**Hand-over after the visit to the battery module maker**

They build a module of six prismatic lithium-ion cells for vehicles. They want a ready-made cell contact system: one unit set on the stack that joins the cells in series and brings out voltages and temperatures. They need 100,000 a year, at 12 euros each, complete.

**Fixed by them**
- Cells 148 × 26.5 × 91 mm (DIN 91252 PHEV2), at 32.5 mm pitch in cooling frames flush with the lids; 195 mm over the stack.
- Flat aluminium poles, specially ordered: 18 mm across, 7 mm high, 120 mm apart. Vents are in the middle of the lids.
- The housing's ledge lies 0.8 mm below the lids. They will tap M2 holes where we ask.
- Their laser welds from above, in a 10.5 mm circle; a camera finds the pole.
- Flexible power leads with M6 lugs, tightened to 8 N m.
- The monitor takes 1.25 mm latching plugs (JST GH), all at one end. It reads each cell between its own two poles and balances at 0.1 A.

**Targets**
- 25.2 V full, 60 A continuous, at most 3 W lost; 3 kA for 10 ms in a fault.
- Poles may stand 0.5 mm high or low. Each cell swells by 0.3 mm. A pole takes 300 N along the stack and 6 N m of twist.
- Neighbouring power conductors at least 3 mm apart once welded; insulation between them and the lids, except at the poles.
- Gas from a failed cell leaves at one end, through at least 200 mm², away from the sense lines.
- A shorted sense line must cut itself off. Plugs must not be interchangeable.
- Two temperatures: mid-stack and one end.
- Room: 245 × 195 mm, 20 mm above the ledge, plugs included. Mass up to 220 g.
- Vibration and occasional condensation. Large plastic parts to UL 94 V-0. The module's cover guards against touch.

**Design reasoning**

Heights (z) count from the housing's ledge, x runs along the stack and y across it, both from its middle.

## What the stack does to the contacts

**1. Movement sets the layout.** Six cells swelling by 0.3 mm move each end pole 2.5 × 0.3 = 0.75 mm. Poles also stand 0.5 mm high or low. I give every bar 1 mm each way along the stack and every pad 0.6 mm up and down.

**2. Both power connections lie on one long side.** The cells face alternate ways. Three links join pairs in the near row; two links and two end terminals fill the far row.

## Carrying 60 A without pulling on the poles

**3. The bars are 1.2 mm aluminium.** A link's narrowest full-width section is 26.8 × 1.2 = 32 mm², so 60 A gives 1.9 A/mm². Copper of equal resistance would be about 0.73 mm thick. It would turn 74 g of bars into about 150 g and the unit into some 270 g, over the 220 g limit, and it costs more. Aluminium serves both mass and price.

**4. Each link has a U-shaped wave.** A flat bar of soft 1350 yields only at 32 × 28 MPa = 900 N, three times what a pole may take. The wave's legs are 4.8 mm long between middle lines. It yields at 2 × (28 × 26.8 × 1.2² / 4) / 4.8 = about 110 N. It hangs downwards, in the 7 mm that the poles leave over the lids; upwards it would stand 4.8 mm proud beside the welding clamp.

**5. The pads suit the laser.** Each is 28 mm wide. A coined ring, 16.5 mm outside and 0.35 mm deep, borders a weld field 14.9 mm across, round their 10.5 mm circle, and a 6 mm hole shows the pole to the camera.

**6. The terminals are harder, 1050-H14.** At 8 N m an M6 bolt pulls about 8 / (0.2 × 0.006) = 6.7 kN. Over the nut's 143 mm² of contact that is 47 MPa, above the yield of soft aluminium. The tab is bare, so corrosion under the cable lug is to be tested.

## Holding loose bars between two mouldings

**7. The bars go in from below and a base closes them in.** Clips from above would stand beside the welding clamp, and the lids would still need an insulating sheet. The base does both jobs. Only the bars' inner ears are nipped, between the tray's floor and the base's shelf; the pads beyond them are free. Slots in the ears slide on 2.5 mm pegs.

**8. Ribs part the pads.** Neighbouring bars stand 32.5 − 28 = 4.5 mm apart. A 1.2 mm barrier under each rib stands between two bars or reaches into a link's wave. The ribs' eaves are 0.6 mm above the pads, so a high pad can slide beneath them.

**9. The bolts stand outside the stack.** Between a lid's clearance (z = 1.4) and the tab (z = 7.8) there is 6.4 mm. A 5 mm nut with 0.6 mm of float leaves 0.8 mm for a floor and the bolt's tip, which is too little. Beyond the far side the base's seat stands on the ledge, with a 1.4 mm floor under a well. The nut slides with the tab. A walled neck ties each seat to the base, and a wave between pole and bolt spares the weld.

## Keeping gas and wires apart

**10. The base's middle is a gas duct.** Its roof rises into the tray's hollow ridge. Foam strips close both sides against the lids, and mica lines the roof over the vents. The outlet, at the end away from the plugs, is 61 mm wide and 4.2 mm high above the lids, 256 mm².

**11. The sense wires run on top of the ridge.** Reading each cell at its own poles takes twelve wires. A flexible printed circuit would have to reach both rows along most of the stack; I expect it to take too much of the 12 euros. Wires of 0.14 mm², 1 mm over the insulation, lie at 1.15 mm pitch. Two hooks with a 0.9 mm gap nip them at the exit.

**12. Each tap has its own fuse.** A 0.5 A chip sits at the pad, so the whole wire is protected. Its 0.9 ohm holds a short to 25.2 / 0.9 = 28 A, below the 50 A it can break. A resin cap seals fuse, bare strands and weld against damp, and supports them.

## Making 100,000 a year

- **Tray and base:** injection moulded in PBT-GF30 V0, with main walls of 1.6 and 1.2 mm and 1 degree of draft on most faces. Six lugs on the tray take the M2 screws. One slide forms the tray's wire hooks; the base needs none.
- **Links and terminals:** stamped from 1.2 mm strip, with inside bend radii of 1.2 mm. Only the links are then annealed; the terminals must stay hard.
- **Nuts:** sawn from flat steel bar, drilled, tapped and zinc-plated.
- **Mica and foam:** cut with steel-rule dies from self-adhesive sheet.
- **Caps:** light-curing epoxy, dispensed in place, so the pads must stay open from above.
- **Bought:** 12 fuses on weld tags, two thermistors, and 7-, 6- and 4-way plugs.

## Building it upside down, then upright

1. Lay the tray upside down and drop the seven bars onto their pegs; fixture pins in the sight holes centre them.
2. Glue a thermistor under a middle link and an end link; press the leads into their slots.
3. Lay the nuts on the tabs and put on the base. Weld it ultrasonically at five bosses, then heat-stake eight pegs, at least one per bar.
4. Stick on the mica and the foam.
5. Turn the unit over and laser-weld the fuse tags to the pads.
6. Hook in the wires, tape them and solder them to the fuses.
7. Test continuity, pin order and insulation.
8. Dispense and cure the caps.

## Checking against the customer's targets

- **25.2 V:** met; the fuses are rated at 63 V and the plugs at 50 V.
- **60 A continuous, 3 W lost:** to be tested. The bars have about 0.22 mΩ, so 60² × 0.00022 = 0.8 W; with welds I estimate 2 W.
- **Fault, 3 kA:** met for the bars' heating. 93 A/mm² makes 0.24 W/mm³, which warms them by 1 K in 10 ms. The welds are to be tested.
- **Pole height, ±0.5 mm:** met as drawn, 0.6 mm each way. The 0.1 mm over isn't shown to cover the mouldings' tolerance and warp; that has to be worked out before release.
- **Swelling, 0.75 mm at the end poles:** met for the bars, 1 mm; 0.85 mm for a link on poles 0.5 mm high. The power bolts may reach into the well under the nut: it is 8 mm across and leaves them 1 mm each way too, where 7 mm would leave only 0.5 mm. They must end above the well's floor.
- **300 N on a pole:** to be tested. Soft metal gives 110 N, but forming hardens the bends; at a yield of 105 MPa, usual for half-hard metal like the terminals', they would reach about 420 N. The links are therefore annealed after bending, which brings them back to 28 MPa and 110 N and costs an oven pass. The wave also bends for good and hardens again as it does, so repeated swelling needs a life test, with the force on the pole measured throughout.
- **6 N m of twist:** to be tested. I estimate that 4.4 of the bolt's 8 N m reaches the pole.
- **3 mm between power conductors:** met once welded, 4.5 mm with the pads centred on their poles; each may be welded up to 0.25 mm off (0.1 mm for a link on poles 0.5 mm high) and still have 0.75 mm for swelling. Loose bars pushed together before welding come to about 2.3 mm, so the pads must be centred first; the module maker must be asked how its clamp will do that.
- **Insulation over the lids:** met; the base covers them except at the pole windows. It clears the lids by 0.6 mm, so by 0.1 mm over a cell 0.5 mm high, before any warp of the base.
- **Gas outlet, 200 mm²:** met, 256 mm², or 225 mm² if the end cell stands 0.5 mm high. The outlet lies at the opposite end of the tray from the plugs, since below them the gas would blow at the sense wires; there the skirt is closed but for the thermistors' slots. The module has to take the gas away from the outlet's end. The foam strips stop just short of the end wall, so leakage round them to those slots is to be tested. Only the roof's middle 16 mm has mica; the rest is to be tested.
- **Shorted sense wire:** met in current. The weakest short, across one cell at 3 V, drives 3 / (2 × 0.9) = 1.7 A, over three times the fuse's 0.5 A. Its data sheet must still show how soon it opens.
- **Plugs not interchangeable:** met, 7, 6 and 4 ways. The 6-way plug carries both ends of the stack and must be mated first.
- **Cell voltages:** met, with a condition. The two fuses of a cell drop 2 × 0.1 × 0.9 = 0.18 V while it is balanced, so the monitor must read between pulses. Its maker's confirmation is still needed.
- **Two temperatures:** met, taken at the links rather than inside the cells. The end one sits over the fifth cell, on the link that also joins the sixth.
- **Room:** met, 218.5 × 174.8 × 17 mm over plugs, lugs and seats. Inside, the tray's 198 mm bay takes the stack's 195 mm and its 1.8 mm of swelling.
- **Mass, 220 g:** met, 195 g.
- **Damp and vibration:** to be tested on the caps, the hooks and the bare tabs.
- **V-0:** met only if the grade of both large mouldings is listed V-0 at 1 mm, the base's thickness over the lids; the supplier's UL card has to show it.
- **12 euros:** not costed; that takes quotes for the pieces and a timed assembly. Aluminium bars, plain wires, stamping and a base mould without slides serve it.

One trade-off remains: once welded, the unit can't be changed, so a blown tap fuse costs the module. Whether that will do is a question for the module maker.

design.py (build123d, millimetres) builds the pieces and their assembly, and ends with product, the parts list, where each made piece names the folder of its shop programs. Its other words: joins: how the copies of a body hold; order: each copy with the way it comes from, and how far; stands: false if it is held, hung or bolted down; mounted: what a wall, door or bench holds; set: formed after fitting; part_of: the larger machine; in_place: wound, tied or threaded where it sits; yearly: how many are made in a year; spec: the ratings, loads, sizes and flows of such a product; tools: tool points with their payload; harnesses: wires and cables with their ends, holds and runs, cut to length.

FILE: design.py
"""Cell contact system for six prismatic cells in series."""
from math import dist, pi, radians, sin, tan

from build123d import *


# Cells
CELLS, PITCH = 6, 32.5  # 26.5 thick, each in a cooling frame
POLE_Y, POLE_D, POLE_H = 60, 18, 7  # the cells are ordered with flat poles that carry the whole ring
FLOAT = 0.6  # room for a pad to follow a pole 0.5 high or low
TRAVEL = 1  # room for every bar along the stack: swelling of 0.3 a cell moves the end poles 0.75
CELL_X = [(i - (CELLS - 1) / 2) * PITCH for i in range(CELLS)]
RIB_X = [x + PITCH / 2 for x in CELL_X[:-1]]
NEAR, FAR = -1, 1
LINK_X = {NEAR: RIB_X[::2], FAR: RIB_X[1::2]}  # pads are paired under every second rib
TERMINAL_X = [CELL_X[0], CELL_X[-1]]  # minus and plus, in the far row

# Tray
LENGTH, WIDTH, HEIGHT, CORNER_R = 196, 150, 17, 1
WALL, DRAFT, PLAY, LAND = 1.6, 1, 0.3, 0.5
LEAN = tan(radians(DRAFT))
FLARE, SKIRT_Z, FLARE_Z = 2, 4, 7.5
FLOOR_Z, FLOOR_Y = 9, 21
UNDER_Z, WAIST = FLOOR_Z - WALL, -WALL - (HEIGHT - FLOOR_Z) * LEAN
RIDGE_W, RIDGE_H, RIDGE_ANGLE = 23.6, 2.5, 60
RIDGE_Z = FLOOR_Z + RIDGE_H
HOLLOW_W = RIDGE_W - 2 * WALL * tan(radians(RIDGE_ANGLE / 2))
EXIT_W, EXIT_ANGLE = 32, 52
RIB_W, RIB_H, RIB_TAPER, RIB_Y = 3.5, 3, 30, 19.5
BARRIER_T, BARRIER_Z = 1.2, 5
BAY_L = 198  # round a stack of 195, with its tolerance and swelling
CHEEK_X, CHEEK_L, CHEEK_H = 10, 12, 6
HOOK_X, HOOK_L, HOOK_Y, HOOK_GAP, HOOK_MOUTH = 95.5, 4, 7.8, 0.9, 1.4
LUG_X = {NEAR: (-80, 0, 80), FAR: (-55, 0, 55)}  # the far lugs clear the power tabs
LUG_Y, LUG_FLANK, LUG_ANGLE, LUG_R, LUG_T = 79.4, 9, 70, 2.4, 2
LUG_HOLE = 2.6  # ISO 273 coarse for the module's M2 screws, on ISO 7092 washers, locked at 0.1 N m
PEG_D, PEG_TIP, PEG_HOLE, PEG_Y, HEAD_D, HEAD_H = 2.5, 1.8, 2.7, 15.5, 4.6, 1
STAKE_X = [CELL_X[n] for n in (0, 2, 3, 5)]  # in both rows, so that every bar has a stake
SHEAR, POINT_D, POINT_L, BEAD_D, BEAD_H = 0.2, 1.2, 1, 3, 0.35  # an outer peg's interference a side, point and bead of melt

# Bars
T, BEND_R, EDGE_R = 1.2, 1.2, 1
PAD_W, PAD_IN, PAD_OUT = 28, 23, 72.8
PAD_Z = FLOOR_Z - T
RING_D, RING_W, RING_DEEP = 16.5, 0.8, 0.35  # borders the weld field; the laser's seam lies inside it, 10.5 across
SIGHT_D = 6  # goes right through
EAR_Y, EAR_ANGLE = 11.5, 35  # the ear steps down under the floor
WAVE_W, WAVE_H = 4 * BEND_R + 3 * T, 2 * BEND_R + 2 * T  # a U of four square bends, one thickness apart
WAVE_IN, RELIEF = 46, 1.5  # a link's wave lies in line with its poles
LOOP_Y = 74.5  # a terminal's wave lies under the rim
TAB_OUT, TAB_R = 91.5, 12
BOLT_Y, BOLT_D, BOLT_HOLE = 85.5, 6, 6.6  # ISO 273 medium for M6 x 10, under a cable lug and a DIN 6796 washer
NUT_L, NUT_W, NUT_H = 18, 10, 5
NUT_Z = PAD_Z - FLOAT - NUT_H

# Base, between bars and cells
BASE_T, LID_Z = 1.2, PAD_Z - POLE_H
BASE_Z = LID_Z + FLOAT
SEAL_Y, SEAL_W, SEAL_H, SEAL_L = 34.5, 3, 3, CELLS * PITCH  # the cells' lids squeeze it by 0.8
MICA_L, MICA_W, MICA_T = 190, 16, 0.5
ROOF_Z, SHELF_Z, STEP_Z, TROUGH_Z = RIDGE_Z - WALL - PLAY, UNDER_Z - T, SEAL_H + BASE_T, PAD_Z - WAVE_H - FLOAT  # upper faces
ROOF_Y, SHELF_Y, STEP_Y = 8.8, 30.5, 43  # where each level falls to the next
BOSS_Y, BOSS_D, BOSS_HOLE, BOSS_TAPER = 66, 10, 2, 15
WINDOW_D, SEAT_WALL, WELL_D = POLE_D + 3 * TRAVEL, 2.5, BOLT_D + 2 * TRAVEL
NECK_X, NECK_Y, NECK_W, NECK_L, NECK_BEVEL = 80, 69, 36, 17, 7  # between the trough and a terminal's seat

# Wiring
WIRE_D = 1
WIRE_Z, WIRE_R, LANE_Y, LANE_PITCH = 0.55, 3, 1.3, 1.15
TAPE_X = (-PITCH, PITCH)  # black tape holds the wires on the ridge
CAP_W, CAP_L, CAP_H, CAP_R, CAP_Y = 7, 10.5, 1.6, 1, 23.8
BARE_IN, BARE_OUT, BARE_D = 26, 28.5, 0.8
FUSE_L, FUSE_W, FUSE_H, TAG_W, TAG_L, TAG_T = 3.2, 1.6, 1, 4.4, 1.5, 0.2  # at the wire's tip, under the cap
FOOT_W, FOOT_L, FOOT_T = 3, 5.2, 0.1  # the fuse's foot reaches 1 under the wire's insulation
PIN_PITCH, PLUG_L, PLUG_H, PLUG_R = 1.25, 6.5, 2.6, 0.5  # JST GH
LATCH_W, LATCH_L, LATCH_H, LATCH_T = 3, 5.5, 1.6, 0.6
PLUG_X, PLUG_Z, ARCH_X = 111, 10, 102
PLUG_GAP = 2.2
WAYS = {NEAR: 7, FAR: 6}  # unlike, so that the plugs can't be swapped; the far one, with both ends of the stack, goes in first
NTC_W, NTC_L, NTC_H, LEADS_D, LEADS_SLOT = 3, 6, 1.6, 1.4, 1.3
NTC_AT = {"Link-3": (CELL_X[4], -37), "Link-2": (CELL_X[2], -41)}  # an end link and a middle one
LEADS_Z = STEP_Z + LEADS_D
NTC_PLUG, NTC_WAYS = (112, -39, PLUG_H / 2 + LATCH_H), 4


def place(x, row):
    return Location((x, 0, 0), (0, 0, 0 if row == FAR else 180))


LINK_AT = [place(x, row) for row in LINK_X for x in LINK_X[row]]
TERMINAL_AT = [place(x, FAR) for x in TERMINAL_X]
PAD_AT = [place(x, row) for row in (NEAR, FAR) for x in CELL_X]
LUG_AT = [place(x, row) * Pos(0, LUG_Y) for row in LUG_X for x in LUG_X[row]]
RIB_AT = [place(x, row) for row in (NEAR, FAR) for x in RIB_X]
PEG_AT = [at * Pos(0, PEG_Y) for at in PAD_AT]
BOSS_AT = [place(x, row) * Pos(0, BOSS_Y) for row in LINK_X for x in LINK_X[-row]]
BOLT_AT = [at * Pos(0, BOLT_Y) for at in TERMINAL_AT]
UP, DOWN = (Align.CENTER, Align.MIN), (Align.CENTER, Align.CENTER, Align.MAX)


def outline(z, out):
    """The tray's plan at height z, standing out from the top of the rim."""
    with BuildSketch(Plane.XY.offset(z), mode=Mode.PRIVATE) as plan:
        RectangleRounded(LENGTH + 2 * out, WIDTH + 2 * out, max(CORNER_R + out, CORNER_R / 2))
    return plan.sketch


def hull():
    """Skirt, flare and rim as one solid."""
    levels = [(0, FLARE), (SKIRT_Z, FLARE - SKIRT_Z * LEAN), (FLARE_Z, (HEIGHT - FLARE_Z) * LEAN), (HEIGHT, 0)]
    with BuildPart() as body:
        loft([outline(*level) for level in levels], ruled=True)
    return body.part


def room(play=0):
    """The inside of skirt, flare and rim."""
    levels = [(0, FLARE - WALL), (SKIRT_Z, FLARE - WALL - SKIRT_Z * LEAN), (PAD_Z - FLOAT, WAIST), (FLOOR_Z, WAIST), (HEIGHT, -WALL)]
    with BuildPart() as body:
        loft([outline(z, out - play) for z, out in levels], ruled=True)
    return body.part


def stake_head():
    with BuildPart() as head:
        Cone((HEAD_D - HEAD_H) / 2, HEAD_D / 2, HEAD_H, align=DOWN)
    return head.part


def make_tray(staked=True):
    with BuildPart() as tray:
        add(hull())
        add(room(), mode=Mode.SUBTRACT)
        # Rebate in the end walls for the swelling stack
        with BuildSketch():
            RectangleRounded(BAY_L, WIDTH, CORNER_R)
        extrude(amount=BASE_Z, taper=DRAFT, mode=Mode.SUBTRACT)
        # Wire exit
        with BuildSketch(Plane.YZ), Locations((0, FLOOR_Z)):
            Trapezoid(EXIT_W + 2 * HEIGHT / tan(radians(EXIT_ANGLE)), HEIGHT, 180 - EXIT_ANGLE, align=UP)
        extrude(amount=LENGTH, mode=Mode.SUBTRACT)
        # Floor strip, bevelled underneath for the ears, and the ridge that carries the wires
        with BuildSketch(Plane.YZ):
            with Locations((0, UNDER_Z)):
                Rectangle(2 * FLOOR_Y, WALL, align=UP)
                Trapezoid(2 * (FLOOR_Y + LAND / tan(radians(EAR_ANGLE))), WALL, 180 - EAR_ANGLE,
                          align=UP, mode=Mode.INTERSECT)
            with Locations((0, FLOOR_Z)):
                Trapezoid(RIDGE_W, RIDGE_H, RIDGE_ANGLE, align=UP)
        extrude(amount=LENGTH, both=True)
        # Roof-shaped ribs between the pads
        with BuildSketch(Plane.XY.offset(FLOOR_Z + FLOAT)), GridLocations(PITCH, WIDTH / 2 + 2 * RIB_Y, len(RIB_X), 2):
            Rectangle(RIB_W, WIDTH / 2)
        extrude(amount=RIB_H - FLOAT, taper=RIB_TAPER)
        # Each stands on a narrow web, so that a pad on a high pole slides under its eave
        with BuildSketch(Plane.XY.offset(FLOOR_Z)), Locations(RIB_AT), Locations((0, RIB_Y)):
            Rectangle(RIB_W, FLOOR_Y - RIB_Y, align=UP)
            Rectangle(BARRIER_T, WIDTH / 2, align=UP)
        extrude(amount=FLOAT)
        # A barrier under each rib follows the base's steps; it parts two bars, or reaches into a wave
        step = SHELF_Y + 2 * BASE_T
        for start, end, foot in ((EAR_Y, WIDTH / 2, SHELF_Z + PLAY), (step, WIDTH / 2, BARRIER_Z), (step, STEP_Y, STEP_Z)):
            with BuildSketch(Plane.XY.offset(FLOOR_Z)), Locations(RIB_AT), Locations((0, start)):
                Rectangle(BARRIER_T, end - start, align=UP)
            extrude(amount=foot - FLOOR_Z, taper=DRAFT)
        add(hull(), mode=Mode.INTERSECT)
        # The ridge is hollow
        with BuildSketch(Plane.YZ) as hollow, Locations((0, UNDER_Z)):
            Trapezoid(HOLLOW_W, RIDGE_H, RIDGE_ANGLE, align=UP)
            fillet(hollow.vertices().group_by(Axis.Y)[-1], WALL / 2)
        extrude(amount=LENGTH / 2 + WAIST, both=True, mode=Mode.SUBTRACT)
        # Gas outlet, at the end away from the plugs
        with BuildSketch(Plane.YZ):
            Trapezoid(2 * SHELF_Y, SHELF_Z - BASE_T, 90 - DRAFT, align=UP)
        extrude(amount=-LENGTH, mode=Mode.SUBTRACT)
        # Slots that nip the thermistors' leads
        with BuildSketch(Plane.YZ.offset(-RIB_W)):
            with Locations([(y, 0) for x, y in NTC_AT.values()]):
                Trapezoid(LEADS_SLOT + 2 * LEADS_Z * LEAN, SHELF_Z, 90 - DRAFT, align=UP)
        extrude(amount=LENGTH, mode=Mode.SUBTRACT)
        # Strain relief: the wires are slid under two low hooks, which nip them against the ridge
        with BuildSketch(Plane.XY.offset(RIDGE_Z)), Locations((HOOK_X, 0)):
            Rectangle(HOOK_L, 2 * HOOK_Y + 3 * WALL)
            Rectangle(HOOK_L, HOOK_MOUTH, mode=Mode.SUBTRACT)
        extrude(amount=HOOK_GAP + WALL, taper=DRAFT)
        with BuildSketch(Plane.YZ), Locations((0, RIDGE_Z)):
            Rectangle(2 * HOOK_Y, HOOK_GAP, align=UP)
        extrude(amount=LENGTH, mode=Mode.SUBTRACT)
        # Notches for the power tabs and their seats' necks, and cheeks that hold each tab down and shroud its bolt
        with BuildSketch(Plane.XZ.offset(-PAD_OUT)):
            with Locations(TERMINAL_AT):
                Trapezoid(PAD_W + 2 * (TRAVEL + PLAY), FLOOR_Z + FLOAT, 90 - DRAFT, align=UP)
            with GridLocations(2 * NECK_X, 0, 2, 1):
                Trapezoid(NECK_W + 2 * PLAY, STEP_Z, 90 - DRAFT, align=UP)
        extrude(amount=PAD_OUT - TAB_OUT, mode=Mode.SUBTRACT)
        with BuildSketch(*[Plane.YZ.offset(x + side * CHEEK_X) for x in TERMINAL_X for side in (-1, 1)]):
            with Locations((WIDTH / 2, FLOOR_Z + FLOAT)):
                Polygon((0, 0), (CHEEK_L, 0), (CHEEK_L, BASE_T), (0, CHEEK_H), align=None)
        extrude(amount=WALL / 2, both=True)
        # Fixing lugs
        with BuildSketch() as lugs, Locations(LUG_AT), Locations((0, LUG_R / sin(radians(LUG_ANGLE / 2)))):
            Triangle(A=LUG_ANGLE, b=LUG_FLANK, c=LUG_FLANK, align=(Align.CENTER, Align.MAX))
            tips = lugs.vertices().group_by(Axis.Y)
            fillet(tips[0] + tips[-1], LUG_R)
        extrude(amount=LUG_T, taper=DRAFT)
        with Locations(LUG_AT):
            Hole(LUG_HOLE / 2)
        # Pegs under the ribs that no link crosses are welded into the base's bosses
        with BuildSketch(Plane.XY.offset(FLOOR_Z + FLOAT)), Locations(BOSS_AT):
            Circle(PEG_D / 2)
        extrude(amount=BARRIER_Z - FLOOR_Z - FLOAT, taper=DRAFT / 2)
        # Shear joint: the point finds the hole, and the step behind it, moulded oversize, melts into the hole's wall
        with Locations(BOSS_AT), Locations((0, 0, BARRIER_Z - BASE_T)):
            Cone(POINT_D / 2, PEG_TIP / 2, POINT_L, align=DOWN)
            Cylinder(BOSS_HOLE / 2 + (0 if staked else SHEAR), BASE_T, align=(Align.CENTER, Align.CENTER, Align.MIN))
            if staked:
                Cylinder(BEAD_D / 2, BEAD_H, align=DOWN)
        # A peg passes through every ear and the base; those that are staked are moulded with a tapered tail
        with BuildSketch(Plane.XY.offset(UNDER_Z)), Locations(PEG_AT):
            Circle(PEG_D / 2)
        extrude(amount=-T - BASE_T)
        with Locations([(x, row * PEG_Y, SHELF_Z - BASE_T) for row in (NEAR, FAR) for x in STAKE_X]):
            if staked:
                add(stake_head())
            else:
                tail = 12 * stake_head().volume / pi / (PEG_TIP**2 + PEG_TIP * PEG_D + PEG_D**2)
                Cone(PEG_TIP / 2, PEG_D / 2, tail, align=DOWN)
    return tray.part


def strip(points, thick=T, radius=BEND_R):
    """Section of an even wall, bent along its middle line; the points give the underside's levels."""
    with BuildSketch(mode=Mode.PRIVATE) as section:
        with BuildLine():
            FilletPolyline([(u, z + thick / 2) for u, z in points], radius=radius + thick / 2)
        trace(line_width=thick)
    return section.sketch


def terraces():
    """The base's section: the gas duct's roof, a shelf under the ears, a step for the seal and a trough under the waves."""
    half = []
    for y, high, low in ((ROOF_Y, ROOF_Z, SHELF_Z), (SHELF_Y, SHELF_Z, STEP_Z), (STEP_Y, STEP_Z, TROUGH_Z)):
        half += [(y, high - BASE_T), (y + (high - low) / tan(radians(RIDGE_ANGLE)), low - BASE_T)]
    half.append((WIDTH, TROUGH_Z - BASE_T))
    with BuildSketch(mode=Mode.PRIVATE) as section:
        add(strip([(-y, z) for y, z in reversed(half)] + half, BASE_T, BASE_T / 4))
        Rectangle(3 * WIDTH, 2 * BASE_Z, mode=Mode.SUBTRACT)  # thinner where it lies over the lids
    return section.sketch


def make_base():
    with BuildPart() as base:
        with BuildSketch(Plane.YZ):
            add(terraces())
        extrude(amount=LENGTH, both=True)
        # Lips that stiffen the troughs' ends
        with BuildSketch(Plane.XY.offset(TROUGH_Z)), GridLocations(LENGTH, WIDTH / 2 + 2 * (STEP_Y + BASE_T / 2), 2, 2):
            Rectangle(2 * BASE_T, WIDTH / 2)
        extrude(amount=STEP_Z - TROUGH_Z - PLAY, taper=DRAFT)
        add(room(PLAY), mode=Mode.INTERSECT)
        # Necks: a wall on each side of the terminal's wave leads the seat's torque into the boss and the lip
        with BuildSketch() as necks, Locations((-NECK_X, NECK_Y), (NECK_X, NECK_Y)):
            Rectangle(NECK_W, NECK_L, align=UP)
            chamfer(necks.vertices().group_by(Axis.Y)[-1], NECK_BEVEL)
        extrude(amount=STEP_Z - PLAY, taper=DRAFT)
        Box(BAY_L, WIDTH - 2 * PLAY, 2 * BASE_Z, mode=Mode.SUBTRACT)  # clear of the lids
        with BuildSketch(Plane.XY.offset(TROUGH_Z)), Locations(BOLT_AT), Locations((0, -NUT_W / 2 - SEAT_WALL)):
            RectangleRounded(PAD_W + 2 * TRAVEL, NECK_L, BASE_T / 2, align=(Align.CENTER, Align.MAX))
        extrude(amount=STEP_Z, taper=-DRAFT, mode=Mode.SUBTRACT)
        # Hollow bosses for the outer pegs; the welding horn bears inside them
        for z, d, mode in ((TROUGH_Z, BOSS_D, Mode.ADD), (TROUGH_Z - BASE_T, BOSS_D - 1.5 * BASE_T, Mode.SUBTRACT)):
            with BuildSketch(Plane.XY.offset(z)), Locations(BOSS_AT):
                Circle(d / 2)
            extrude(amount=BARRIER_Z - TROUGH_Z, taper=BOSS_TAPER, mode=mode)
        with Locations(BOSS_AT):
            Hole(BOSS_HOLE / 2)
        # Holes for the ears' pegs, and a window for each pole
        with Locations(PEG_AT):
            Hole(PEG_HOLE / 2)
        with Locations(PAD_AT), Locations((0, POLE_Y)):
            Hole(WINDOW_D / 2)
        # Terminal seats: they stand on the module's housing, level with the lugs
        with BuildSketch(), Locations(BOLT_AT):
            RectangleRounded(NUT_L + 2 * (TRAVEL + SEAT_WALL), NUT_W + 2 * SEAT_WALL, SEAT_WALL)
        extrude(amount=NUT_Z + NUT_H - PLAY, taper=DRAFT)
        # The pocket takes the bolt's torque from the nut, and lets the nut follow the stack; a well clears the bolt's tip
        with BuildSketch(Plane.XY.offset(NUT_Z)), Locations(BOLT_AT):
            RectangleRounded(NUT_L + 2 * TRAVEL + PLAY, NUT_W + PLAY, PLAY)
        extrude(amount=NUT_H, taper=-DRAFT / 2, mode=Mode.SUBTRACT)
        with BuildSketch(Plane.XY.offset(BASE_Z)), Locations(BOLT_AT):
            Circle(WELL_D / 2)
        extrude(amount=NUT_Z, mode=Mode.SUBTRACT)
    return base.part


def ear(reach=EAR_Y, end=PAD_OUT):
    """Section of a pad, with the step down to its ear."""
    knee = PAD_IN - (BEND_R + T / 2) * tan(radians(EAR_ANGLE / 2))
    return strip([(end, 0), (knee, 0), (knee - WALL / tan(radians(EAR_ANGLE)), -WALL), (reach, -WALL)])


def wave(start, middle, end):
    """Section of an expansion wave."""
    left, right = middle - BEND_R - T, middle + BEND_R + T
    return strip([(start, 0), (left, 0), (left, -WAVE_H), (right, -WAVE_H), (right, 0), (end, 0)])


def pad(end):
    """One contact pad with its ear; y counts from the tray's middle, z from the face on the cell's pole."""
    with BuildPart() as plate:
        with BuildSketch(Plane.YZ):
            add(ear(end=end))
        extrude(amount=PAD_W / 2, both=True)
        # Coined ring round the weld field, and the sight hole onto the pole
        with BuildSketch(Plane.XY.offset(T)), Locations((0, POLE_Y)):
            Circle(RING_D / 2)
            Circle(RING_D / 2 - RING_W, mode=Mode.SUBTRACT)
        extrude(amount=-RING_DEEP, mode=Mode.SUBTRACT)
        with Locations((0, POLE_Y)):
            Hole(SIGHT_D / 2)
        # The ear is nipped between tray and base, and slides along its peg as the cells swell
        with BuildSketch(), Locations((0, PEG_Y)):
            SlotCenterToCenter(2 * TRAVEL, PEG_HOLE)
        extrude(amount=-WALL, mode=Mode.SUBTRACT)
    return plate.part


def make_link():
    reach = WAVE_W / 2 + RELIEF / 2
    with BuildPart() as link:
        with GridLocations(PITCH, 0, 2, 1):
            add(pad(PAD_OUT))
        fillet(link.edges().filter_by(Axis.Z).group_by(Axis.Y)[0] + link.edges().filter_by(Axis.Z).group_by(Axis.Y)[-1], EDGE_R)
        # Expansion wave, dipping under the rib, and its bend relief
        with BuildSketch(), Locations((0, WAVE_IN - RELIEF)):
            Rectangle(WAVE_W, WIDTH, align=UP)
            SlotOverall(2 * reach, RELIEF, align=UP)
        extrude(amount=T, mode=Mode.SUBTRACT)
        fillet(link.edges().filter_by(Axis.Z).filter_by_position(Axis.X, -WAVE_W / 3, WAVE_W / 3).group_by(Axis.Y)[-1], EDGE_R)
        with BuildSketch(Plane.XZ.offset(-PAD_OUT)):
            add(wave(-reach, 0, reach))
        extrude(amount=PAD_OUT - WAVE_IN)
    return link.part


def make_terminal():
    end = LOOP_Y - WAVE_W / 2 - T
    with BuildPart() as terminal:
        add(pad(end))
        # Power tab, as wide as the pad, behind a wave that spares the pole's weld
        with BuildSketch(Plane.YZ):
            add(wave(end, LOOP_Y, TAB_OUT))
        extrude(amount=PAD_W / 2, both=True)
        for side, radius in ((0, EDGE_R), (-1, TAB_R)):
            fillet(terminal.edges().filter_by(Axis.Z).group_by(Axis.Y)[side], radius)
        with Locations((0, BOLT_Y)):
            Hole(BOLT_HOLE / 2)
    return terminal.part


def make_nut():
    with BuildPart() as nut:
        with BuildSketch():
            Rectangle(NUT_L, NUT_W)
        extrude(amount=NUT_H)
        Hole(BOLT_D / 2)
    return nut.part


def band(length, width, thick):
    with BuildPart() as cut:
        with BuildSketch():
            RectangleRounded(length, width, EDGE_R)
        extrude(amount=thick)
    return cut.part


def make_seal():  # shuts the gas duct's side against the cells' lids
    return band(SEAL_L, SEAL_W, SEAL_H)


def make_shield():  # lines the duct's roof over the cells' vents
    return band(MICA_L, MICA_W, MICA_T)


def make_fuse():
    """A chip fuse on an insulating foot: the wire is soldered to its end at y = 0, and its tag is welded to the pad."""
    with BuildPart() as fuse:
        Box(FUSE_W, FUSE_L, FUSE_H, align=(*UP, Align.MIN))
        with Locations((0, FUSE_L - TAG_L)):
            Box(TAG_W, TAG_L, TAG_T, align=(*UP, Align.MIN))
            # The foot keeps the bare strands and their solder off the pad
            Box(FOOT_W, FOOT_L, FOOT_T, align=(Align.CENTER, Align.MAX, Align.MIN))
    return fuse.part


def make_cap():
    with BuildPart() as cap:
        with BuildSketch() as plan:
            SlotOverall(2 * CAP_L, CAP_W, rotation=90)
            split(bisect_by=Plane.XZ, keep=Keep.BOTTOM)
            fillet(plan.vertices().group_by(Axis.Y)[0], 1.2 * CAP_R)
        extrude(amount=CAP_H)
        fillet(cap.edges().group_by(Axis.Z)[-1], CAP_R)
        # The resin closes all round the insulation and the bare tip, and shuts the fuse and its weld in against the pad
        with BuildSketch(Plane.XZ), Locations((0, WIRE_Z)):
            Circle(WIRE_D / 2)
        extrude(amount=CAP_Y - BARE_IN, mode=Mode.SUBTRACT)
        with BuildSketch(Plane.XZ.offset(CAP_Y - BARE_IN)), Locations((0, WIRE_Z)):
            Circle(BARE_D / 2)
        extrude(amount=BARE_IN - BARE_OUT, mode=Mode.SUBTRACT)
        with Locations((0, BARE_OUT - CAP_Y)):
            add(make_fuse(), mode=Mode.SUBTRACT)
    return cap.part


def make_plug(ways):
    """Crimp housing; the wires enter at x = 0."""
    with BuildPart() as plug:
        Box(PLUG_L, (ways + 1) * PIN_PITCH, PLUG_H, align=(Align.MIN, Align.CENTER, Align.CENTER))
        fillet(plug.edges(), PLUG_R)
        # Contact openings, and the latch underneath
        with BuildSketch(Plane.YZ.offset(PLUG_L)), GridLocations(PIN_PITCH, 0, ways, 1):
            Rectangle(PIN_PITCH / 2, PLUG_H / 2)
        extrude(amount=-PLUG_L / 2, mode=Mode.SUBTRACT)
        with BuildSketch(Plane.XZ), Locations((LATCH_L, -PLUG_H / 2 - LATCH_H)):
            Rectangle(LATCH_L, LATCH_T, align=(Align.MAX, Align.MIN))
            Rectangle(LATCH_T, LATCH_H, align=(Align.MAX, Align.MIN))
        extrude(amount=LATCH_W / 2, both=True)
    return plug.part


def make_thermistor():
    with BuildPart() as ntc:
        Box(NTC_L, NTC_W, NTC_H, align=(Align.MAX, Align.CENTER, Align.MAX))
        fillet(ntc.edges().group_by(Axis.Z)[0], NTC_H / 4)
    return ntc.part


def plug_at(row):
    return [PLUG_X, row * (PLUG_GAP + (WAYS[row] + 1) * PIN_PITCH) / 2, PLUG_Z]


def harness(name, plug, ways, at, out, row):
    end = {"drawn": plug, "by": f"JST GH {ways}", "at": at, "out": out, "row": row}
    return {"name": name, "after": plug, "ends": {"plug": end}, "holds": {}, "runs": [], "wires": []}


def hold(x, y, z, by="Tray-1"):
    return {"by": by, "on": "Tray-1", "at": [x, y, z], "along": [1, 0, 0]}


def lay(loom, name, end, route):
    """Dresses a lead from its end to the plug, along the points and through the holds of its route."""
    loom["ends"][name] = end
    start, line = name, [end["at"]]
    for n, stop in enumerate([*route, loom["ends"]["plug"]]):
        if isinstance(stop, list):
            line.append(stop)
            continue
        label = f"{name}_hold{n}" if n < len(route) else "plug"
        if label != "plug":
            loom["holds"][label] = stop
        tip = WIRE_D if start == name and end["by"] == "solder" else 0
        length = sum(map(dist, line, [*line[1:], stop["at"]])) - tip
        loom["runs"].append({"via": [start, round(length, 1), *line[1:], label], "dressed": True})
        start, line = label, [stop["at"]]


def sense_harness(name, row, plug, fuses, nodes):
    """Six wires side by side along the ridge, each turning off to the fuse on its pad."""
    loom = harness(name, plug, WAYS[row], plug_at(row), [-1, 0, 0], [0, 1, 0])
    low, high = FLOOR_Z + WIRE_Z, RIDGE_Z + WIRE_Z
    turn = WIRE_R * (1 - tan(radians(45 / 2)))
    for n, (x, fuse, node) in enumerate(zip(CELL_X, fuses, nodes), 1):
        lane, pin = row * (LANE_Y + (n - 1) * LANE_PITCH), n if row == FAR else WAYS[row] + 1 - n
        tip = {"on": fuse, "by": "solder", "at": [x, row * BARE_OUT, low], "out": [0, -row, 0]}
        lay(loom, f"pad{n}", tip, [
            [x, row * (RIDGE_W + WIRE_R) / 2, low], [x, row * (RIDGE_W - WIRE_D) / 2, high],
            [x, lane + row * turn, high], [x + turn, lane, high],
            *[hold(tape, lane, high, "tape") for tape in TAPE_X if tape > x],
            hold(HOOK_X, lane, RIDGE_Z + WIRE_D / 2), [ARCH_X, lane, high]])
        loom["wires"].append([f"V{node}", f"pad{n}.1", f"plug.{pin}", "0.14 mm2 black", 0.1])
    return loom


def thermistor_harness(plug):  # on the base's step, outside the gas duct, through the barriers and the skirt
    loom = harness("Thermistor leads", plug, NTC_WAYS, NTC_PLUG, [-1, 0, 0], [0, -1, 0])
    for n, (x, y) in enumerate(NTC_AT.values(), 1):
        leads = {"on": f"Thermistor-{n}", "by": "lead", "at": [x, y, PAD_Z - NTC_H / 2], "out": [1, 0, 0],
                 "row": [0, 1, 0], "pitch": LEADS_D / 2}
        slots = [hold(wall, y, LEADS_Z) for wall in (*RIB_X, LENGTH / 2) if wall > x]
        lay(loom, f"ntc{n}", leads, [[x + NTC_L, y, LEADS_Z], *slots])
        loom["wires"] += [[f"T{n}{side}", f"ntc{n}.{k}", f"plug.{2 * n - 2 + k}", "AWG30 PTFE black", 0.001]
                          for k, side in enumerate("AB", 1)]
    return loom


if __name__ == "__main__":
    link, terminal, cap, ntc = make_link(), make_terminal(), make_cap(), make_thermistor()
    nut, seal, fuse = make_nut(), make_seal(), make_fuse()
    assembly = Compound(children=[
        make_tray(),  # Tray-1
        make_base(),  # Base-1
        *[at * Pos(0, 0, PAD_Z) * link for at in LINK_AT],  # Link
        *[at * Pos(0, 0, PAD_Z) * terminal for at in TERMINAL_AT],  # Terminal
        *[at * Pos(0, 0, NUT_Z) * nut for at in BOLT_AT],  # Terminal nut
        *[at * Pos(0, BARE_OUT, FLOOR_Z) * fuse for at in PAD_AT],  # Tap fuse
        *[at * Pos(0, CAP_Y, FLOOR_Z) * cap for at in PAD_AT],  # Adhesive cap
        Location(plug_at(NEAR)) * make_plug(WAYS[NEAR]),  # Near plug-1
        Location(plug_at(FAR)) * make_plug(WAYS[FAR]),  # Far plug-1
        *[Pos(x, y, PAD_Z) * ntc for x, y in NTC_AT.values()],  # Thermistor
        Location(NTC_PLUG) * make_plug(NTC_WAYS),  # Thermistor plug-1
        Pos(0, 0, ROOF_Z - BASE_T - MICA_T) * make_shield(),  # Vent shield-1
        *[Pos(0, row * SEAL_Y) * seal for row in (NEAR, FAR)],  # Duct seal
    ])

NEAR_BARS = ["Link-1", "Link-1", "Link-2", "Link-2", "Link-3", "Link-3"]
FAR_BARS = ["Terminal-1", "Link-4", "Link-4", "Link-5", "Link-5", "Terminal-2"]
BARS = sorted(set(NEAR_BARS + FAR_BARS))
CAPS = [f"Adhesive cap-{n + 1}" for n in range(2 * CELLS)]
FUSES = [f"Tap fuse-{n + 1}" for n in range(2 * CELLS)]
LINING = ["Vent shield-1", "Duct seal-1", "Duct seal-2"]
HOUSING = {"material": "PBT", "finish": "#9a9896 plastic", "grams": 0.2}
ABOVE, BELOW = ({"from": [0, 0, way], "travel": 20} for way in (1, -1))

product = {
    "name": "Battery module cell contact system",
    "yearly": 100000,
    "part_of": "battery module",
    "pieces": {
        "Tray": {"folder": "tray", "material": "PBT-GF30 V0", "finish": "#454547 plastic", "set": True},
        "Base": {"folder": "base", "material": "PBT-GF30 V0", "finish": "#454547 plastic"},
        "Link": {"folder": "link", "material": "aluminium 1350-O", "finish": "aluminium"},  # conductor strip, annealed after bending
        "Terminal": {"folder": "terminal", "material": "aluminium 1050-H14", "finish": "aluminium"},  # bears the bolt's pressure
        "Terminal nut": {"folder": "nut", "material": "mild steel S235", "finish": "zinc steel"},
        "Vent shield": {"folder": "shield", "material": "mica sheet", "finish": "#b9b29f plastic"},
        "Duct seal": {"folder": "seal", "material": "foam", "finish": "black foam"},  # soft silicone foam, V0
        "Adhesive cap": {"folder": "cap", "material": "cast epoxy", "finish": "#0a84e6 translucent plastic"},
        # The fuse's own resistance holds a short at 25.2 V to 28 A
        "Tap fuse": {"bought": "chip fuse 1206, 0.5 A 63 V, 0.9 ohm, breaks 50 A, on an aluminium weld tag and a polyimide foot",
                     "material": "aluminium tag, ceramic chip", "finish": "aluminium", "grams": 0.02},
        "Near plug": {"bought": "JST GH 7 plug housing 50 V 1 A", **HOUSING},
        "Far plug": {"bought": "JST GH 6 plug housing 50 V 1 A", **HOUSING},
        "Thermistor plug": {"bought": "JST GH 4 plug housing 50 V 1 A", **HOUSING},
        "Thermistor": {"bought": "NTC thermistor 10 kOhm 1% B3435 with leads", "material": "epoxy",
                       "finish": "black plastic", "grams": 0.1},
    },
    "joins": [
        *[["Tray-1", piece, "stake"] for piece in (*BARS, "Base-1")],
        ["Tray-1", "Base-1", "weld"],  # ultrasonic, a shear joint at each of the five bosses
        *[[fuse, bar, "weld"] for fuse, bar in zip(FUSES, NEAR_BARS + FAR_BARS)],  # by laser, from above
        *[[cap, bar, "glue"] for cap, bar in zip(CAPS, NEAR_BARS + FAR_BARS)],
        *[[f"Thermistor-{n}", bar, "glue"] for n, bar in enumerate(NTC_AT, 1)],
        *[[piece, "Base-1", "glue"] for piece in LINING],
    ],
    "harnesses": [
        thermistor_harness("Thermistor plug-1"),
        sense_harness("Near taps", NEAR, "Near plug-1", FUSES[:CELLS], [1, 1, 3, 3, 5, 5]),
        sense_harness("Far taps", FAR, "Far plug-1", FUSES[CELLS:], [0, 2, 2, 4, 4, 6]),
    ],
    "order": [
        # Everything drops straight into the upturned tray, and the base is welded, then staked, over it
        {"put": ["Tray-1"]},
        {"put": BARS, **BELOW},  # centred in their slots by the fixture's pins in the sight holes
        {"put": ["Thermistor-1", "Thermistor-2", "Thermistor plug-1"], **BELOW},
        {"put": ["Terminal nut-1", "Terminal nut-2"], **BELOW},  # on the fixture's pins
        {"put": ["Base-1"], **BELOW},
        {"put": LINING, **BELOW},
        # Right way up; each plug comes crimped on its six wires, which are hooked in, taped, and soldered to the fuses
        {"put": FUSES, **ABOVE},
        {"put": ["Near plug-1"], **ABOVE},
        {"put": ["Far plug-1"], **ABOVE},
        {"put": CAPS, "in_place": "poured"},  # dispensed on the open pad and cured by light
    ],
    "stands": False,
    "mounted": ["Tray-1"],  # by the module's six screws; the module's maker then laser-welds each pad to its pole, inside the ring
    "spec": {
        # The main fuse and the contactor are in the pack; the module's cover guards the bare bars
        "volts": 25.2, "amps": 60, "hz": 0, "ka": 3, "watts_lost": 2, "cooling": "AN", "ip": 0, "grams": 195,
        "mates": [["Terminal-1", "lug M6"], ["Terminal-2", "lug M6"], ["Tray-1", "skirt round cells 148 wide (DIN 91252 PHEV2)"],
                  ["Near plug-1", "JST GH 7"], ["Far plug-1", "JST GH 6"], ["Thermistor plug-1", "JST GH 4"]],
        "swap": {"pull": [0, 0, 1], "grip": "Tray-1", "release": "six screws, before the cells are welded",
                 "live": False, "tools": True},
    },
}
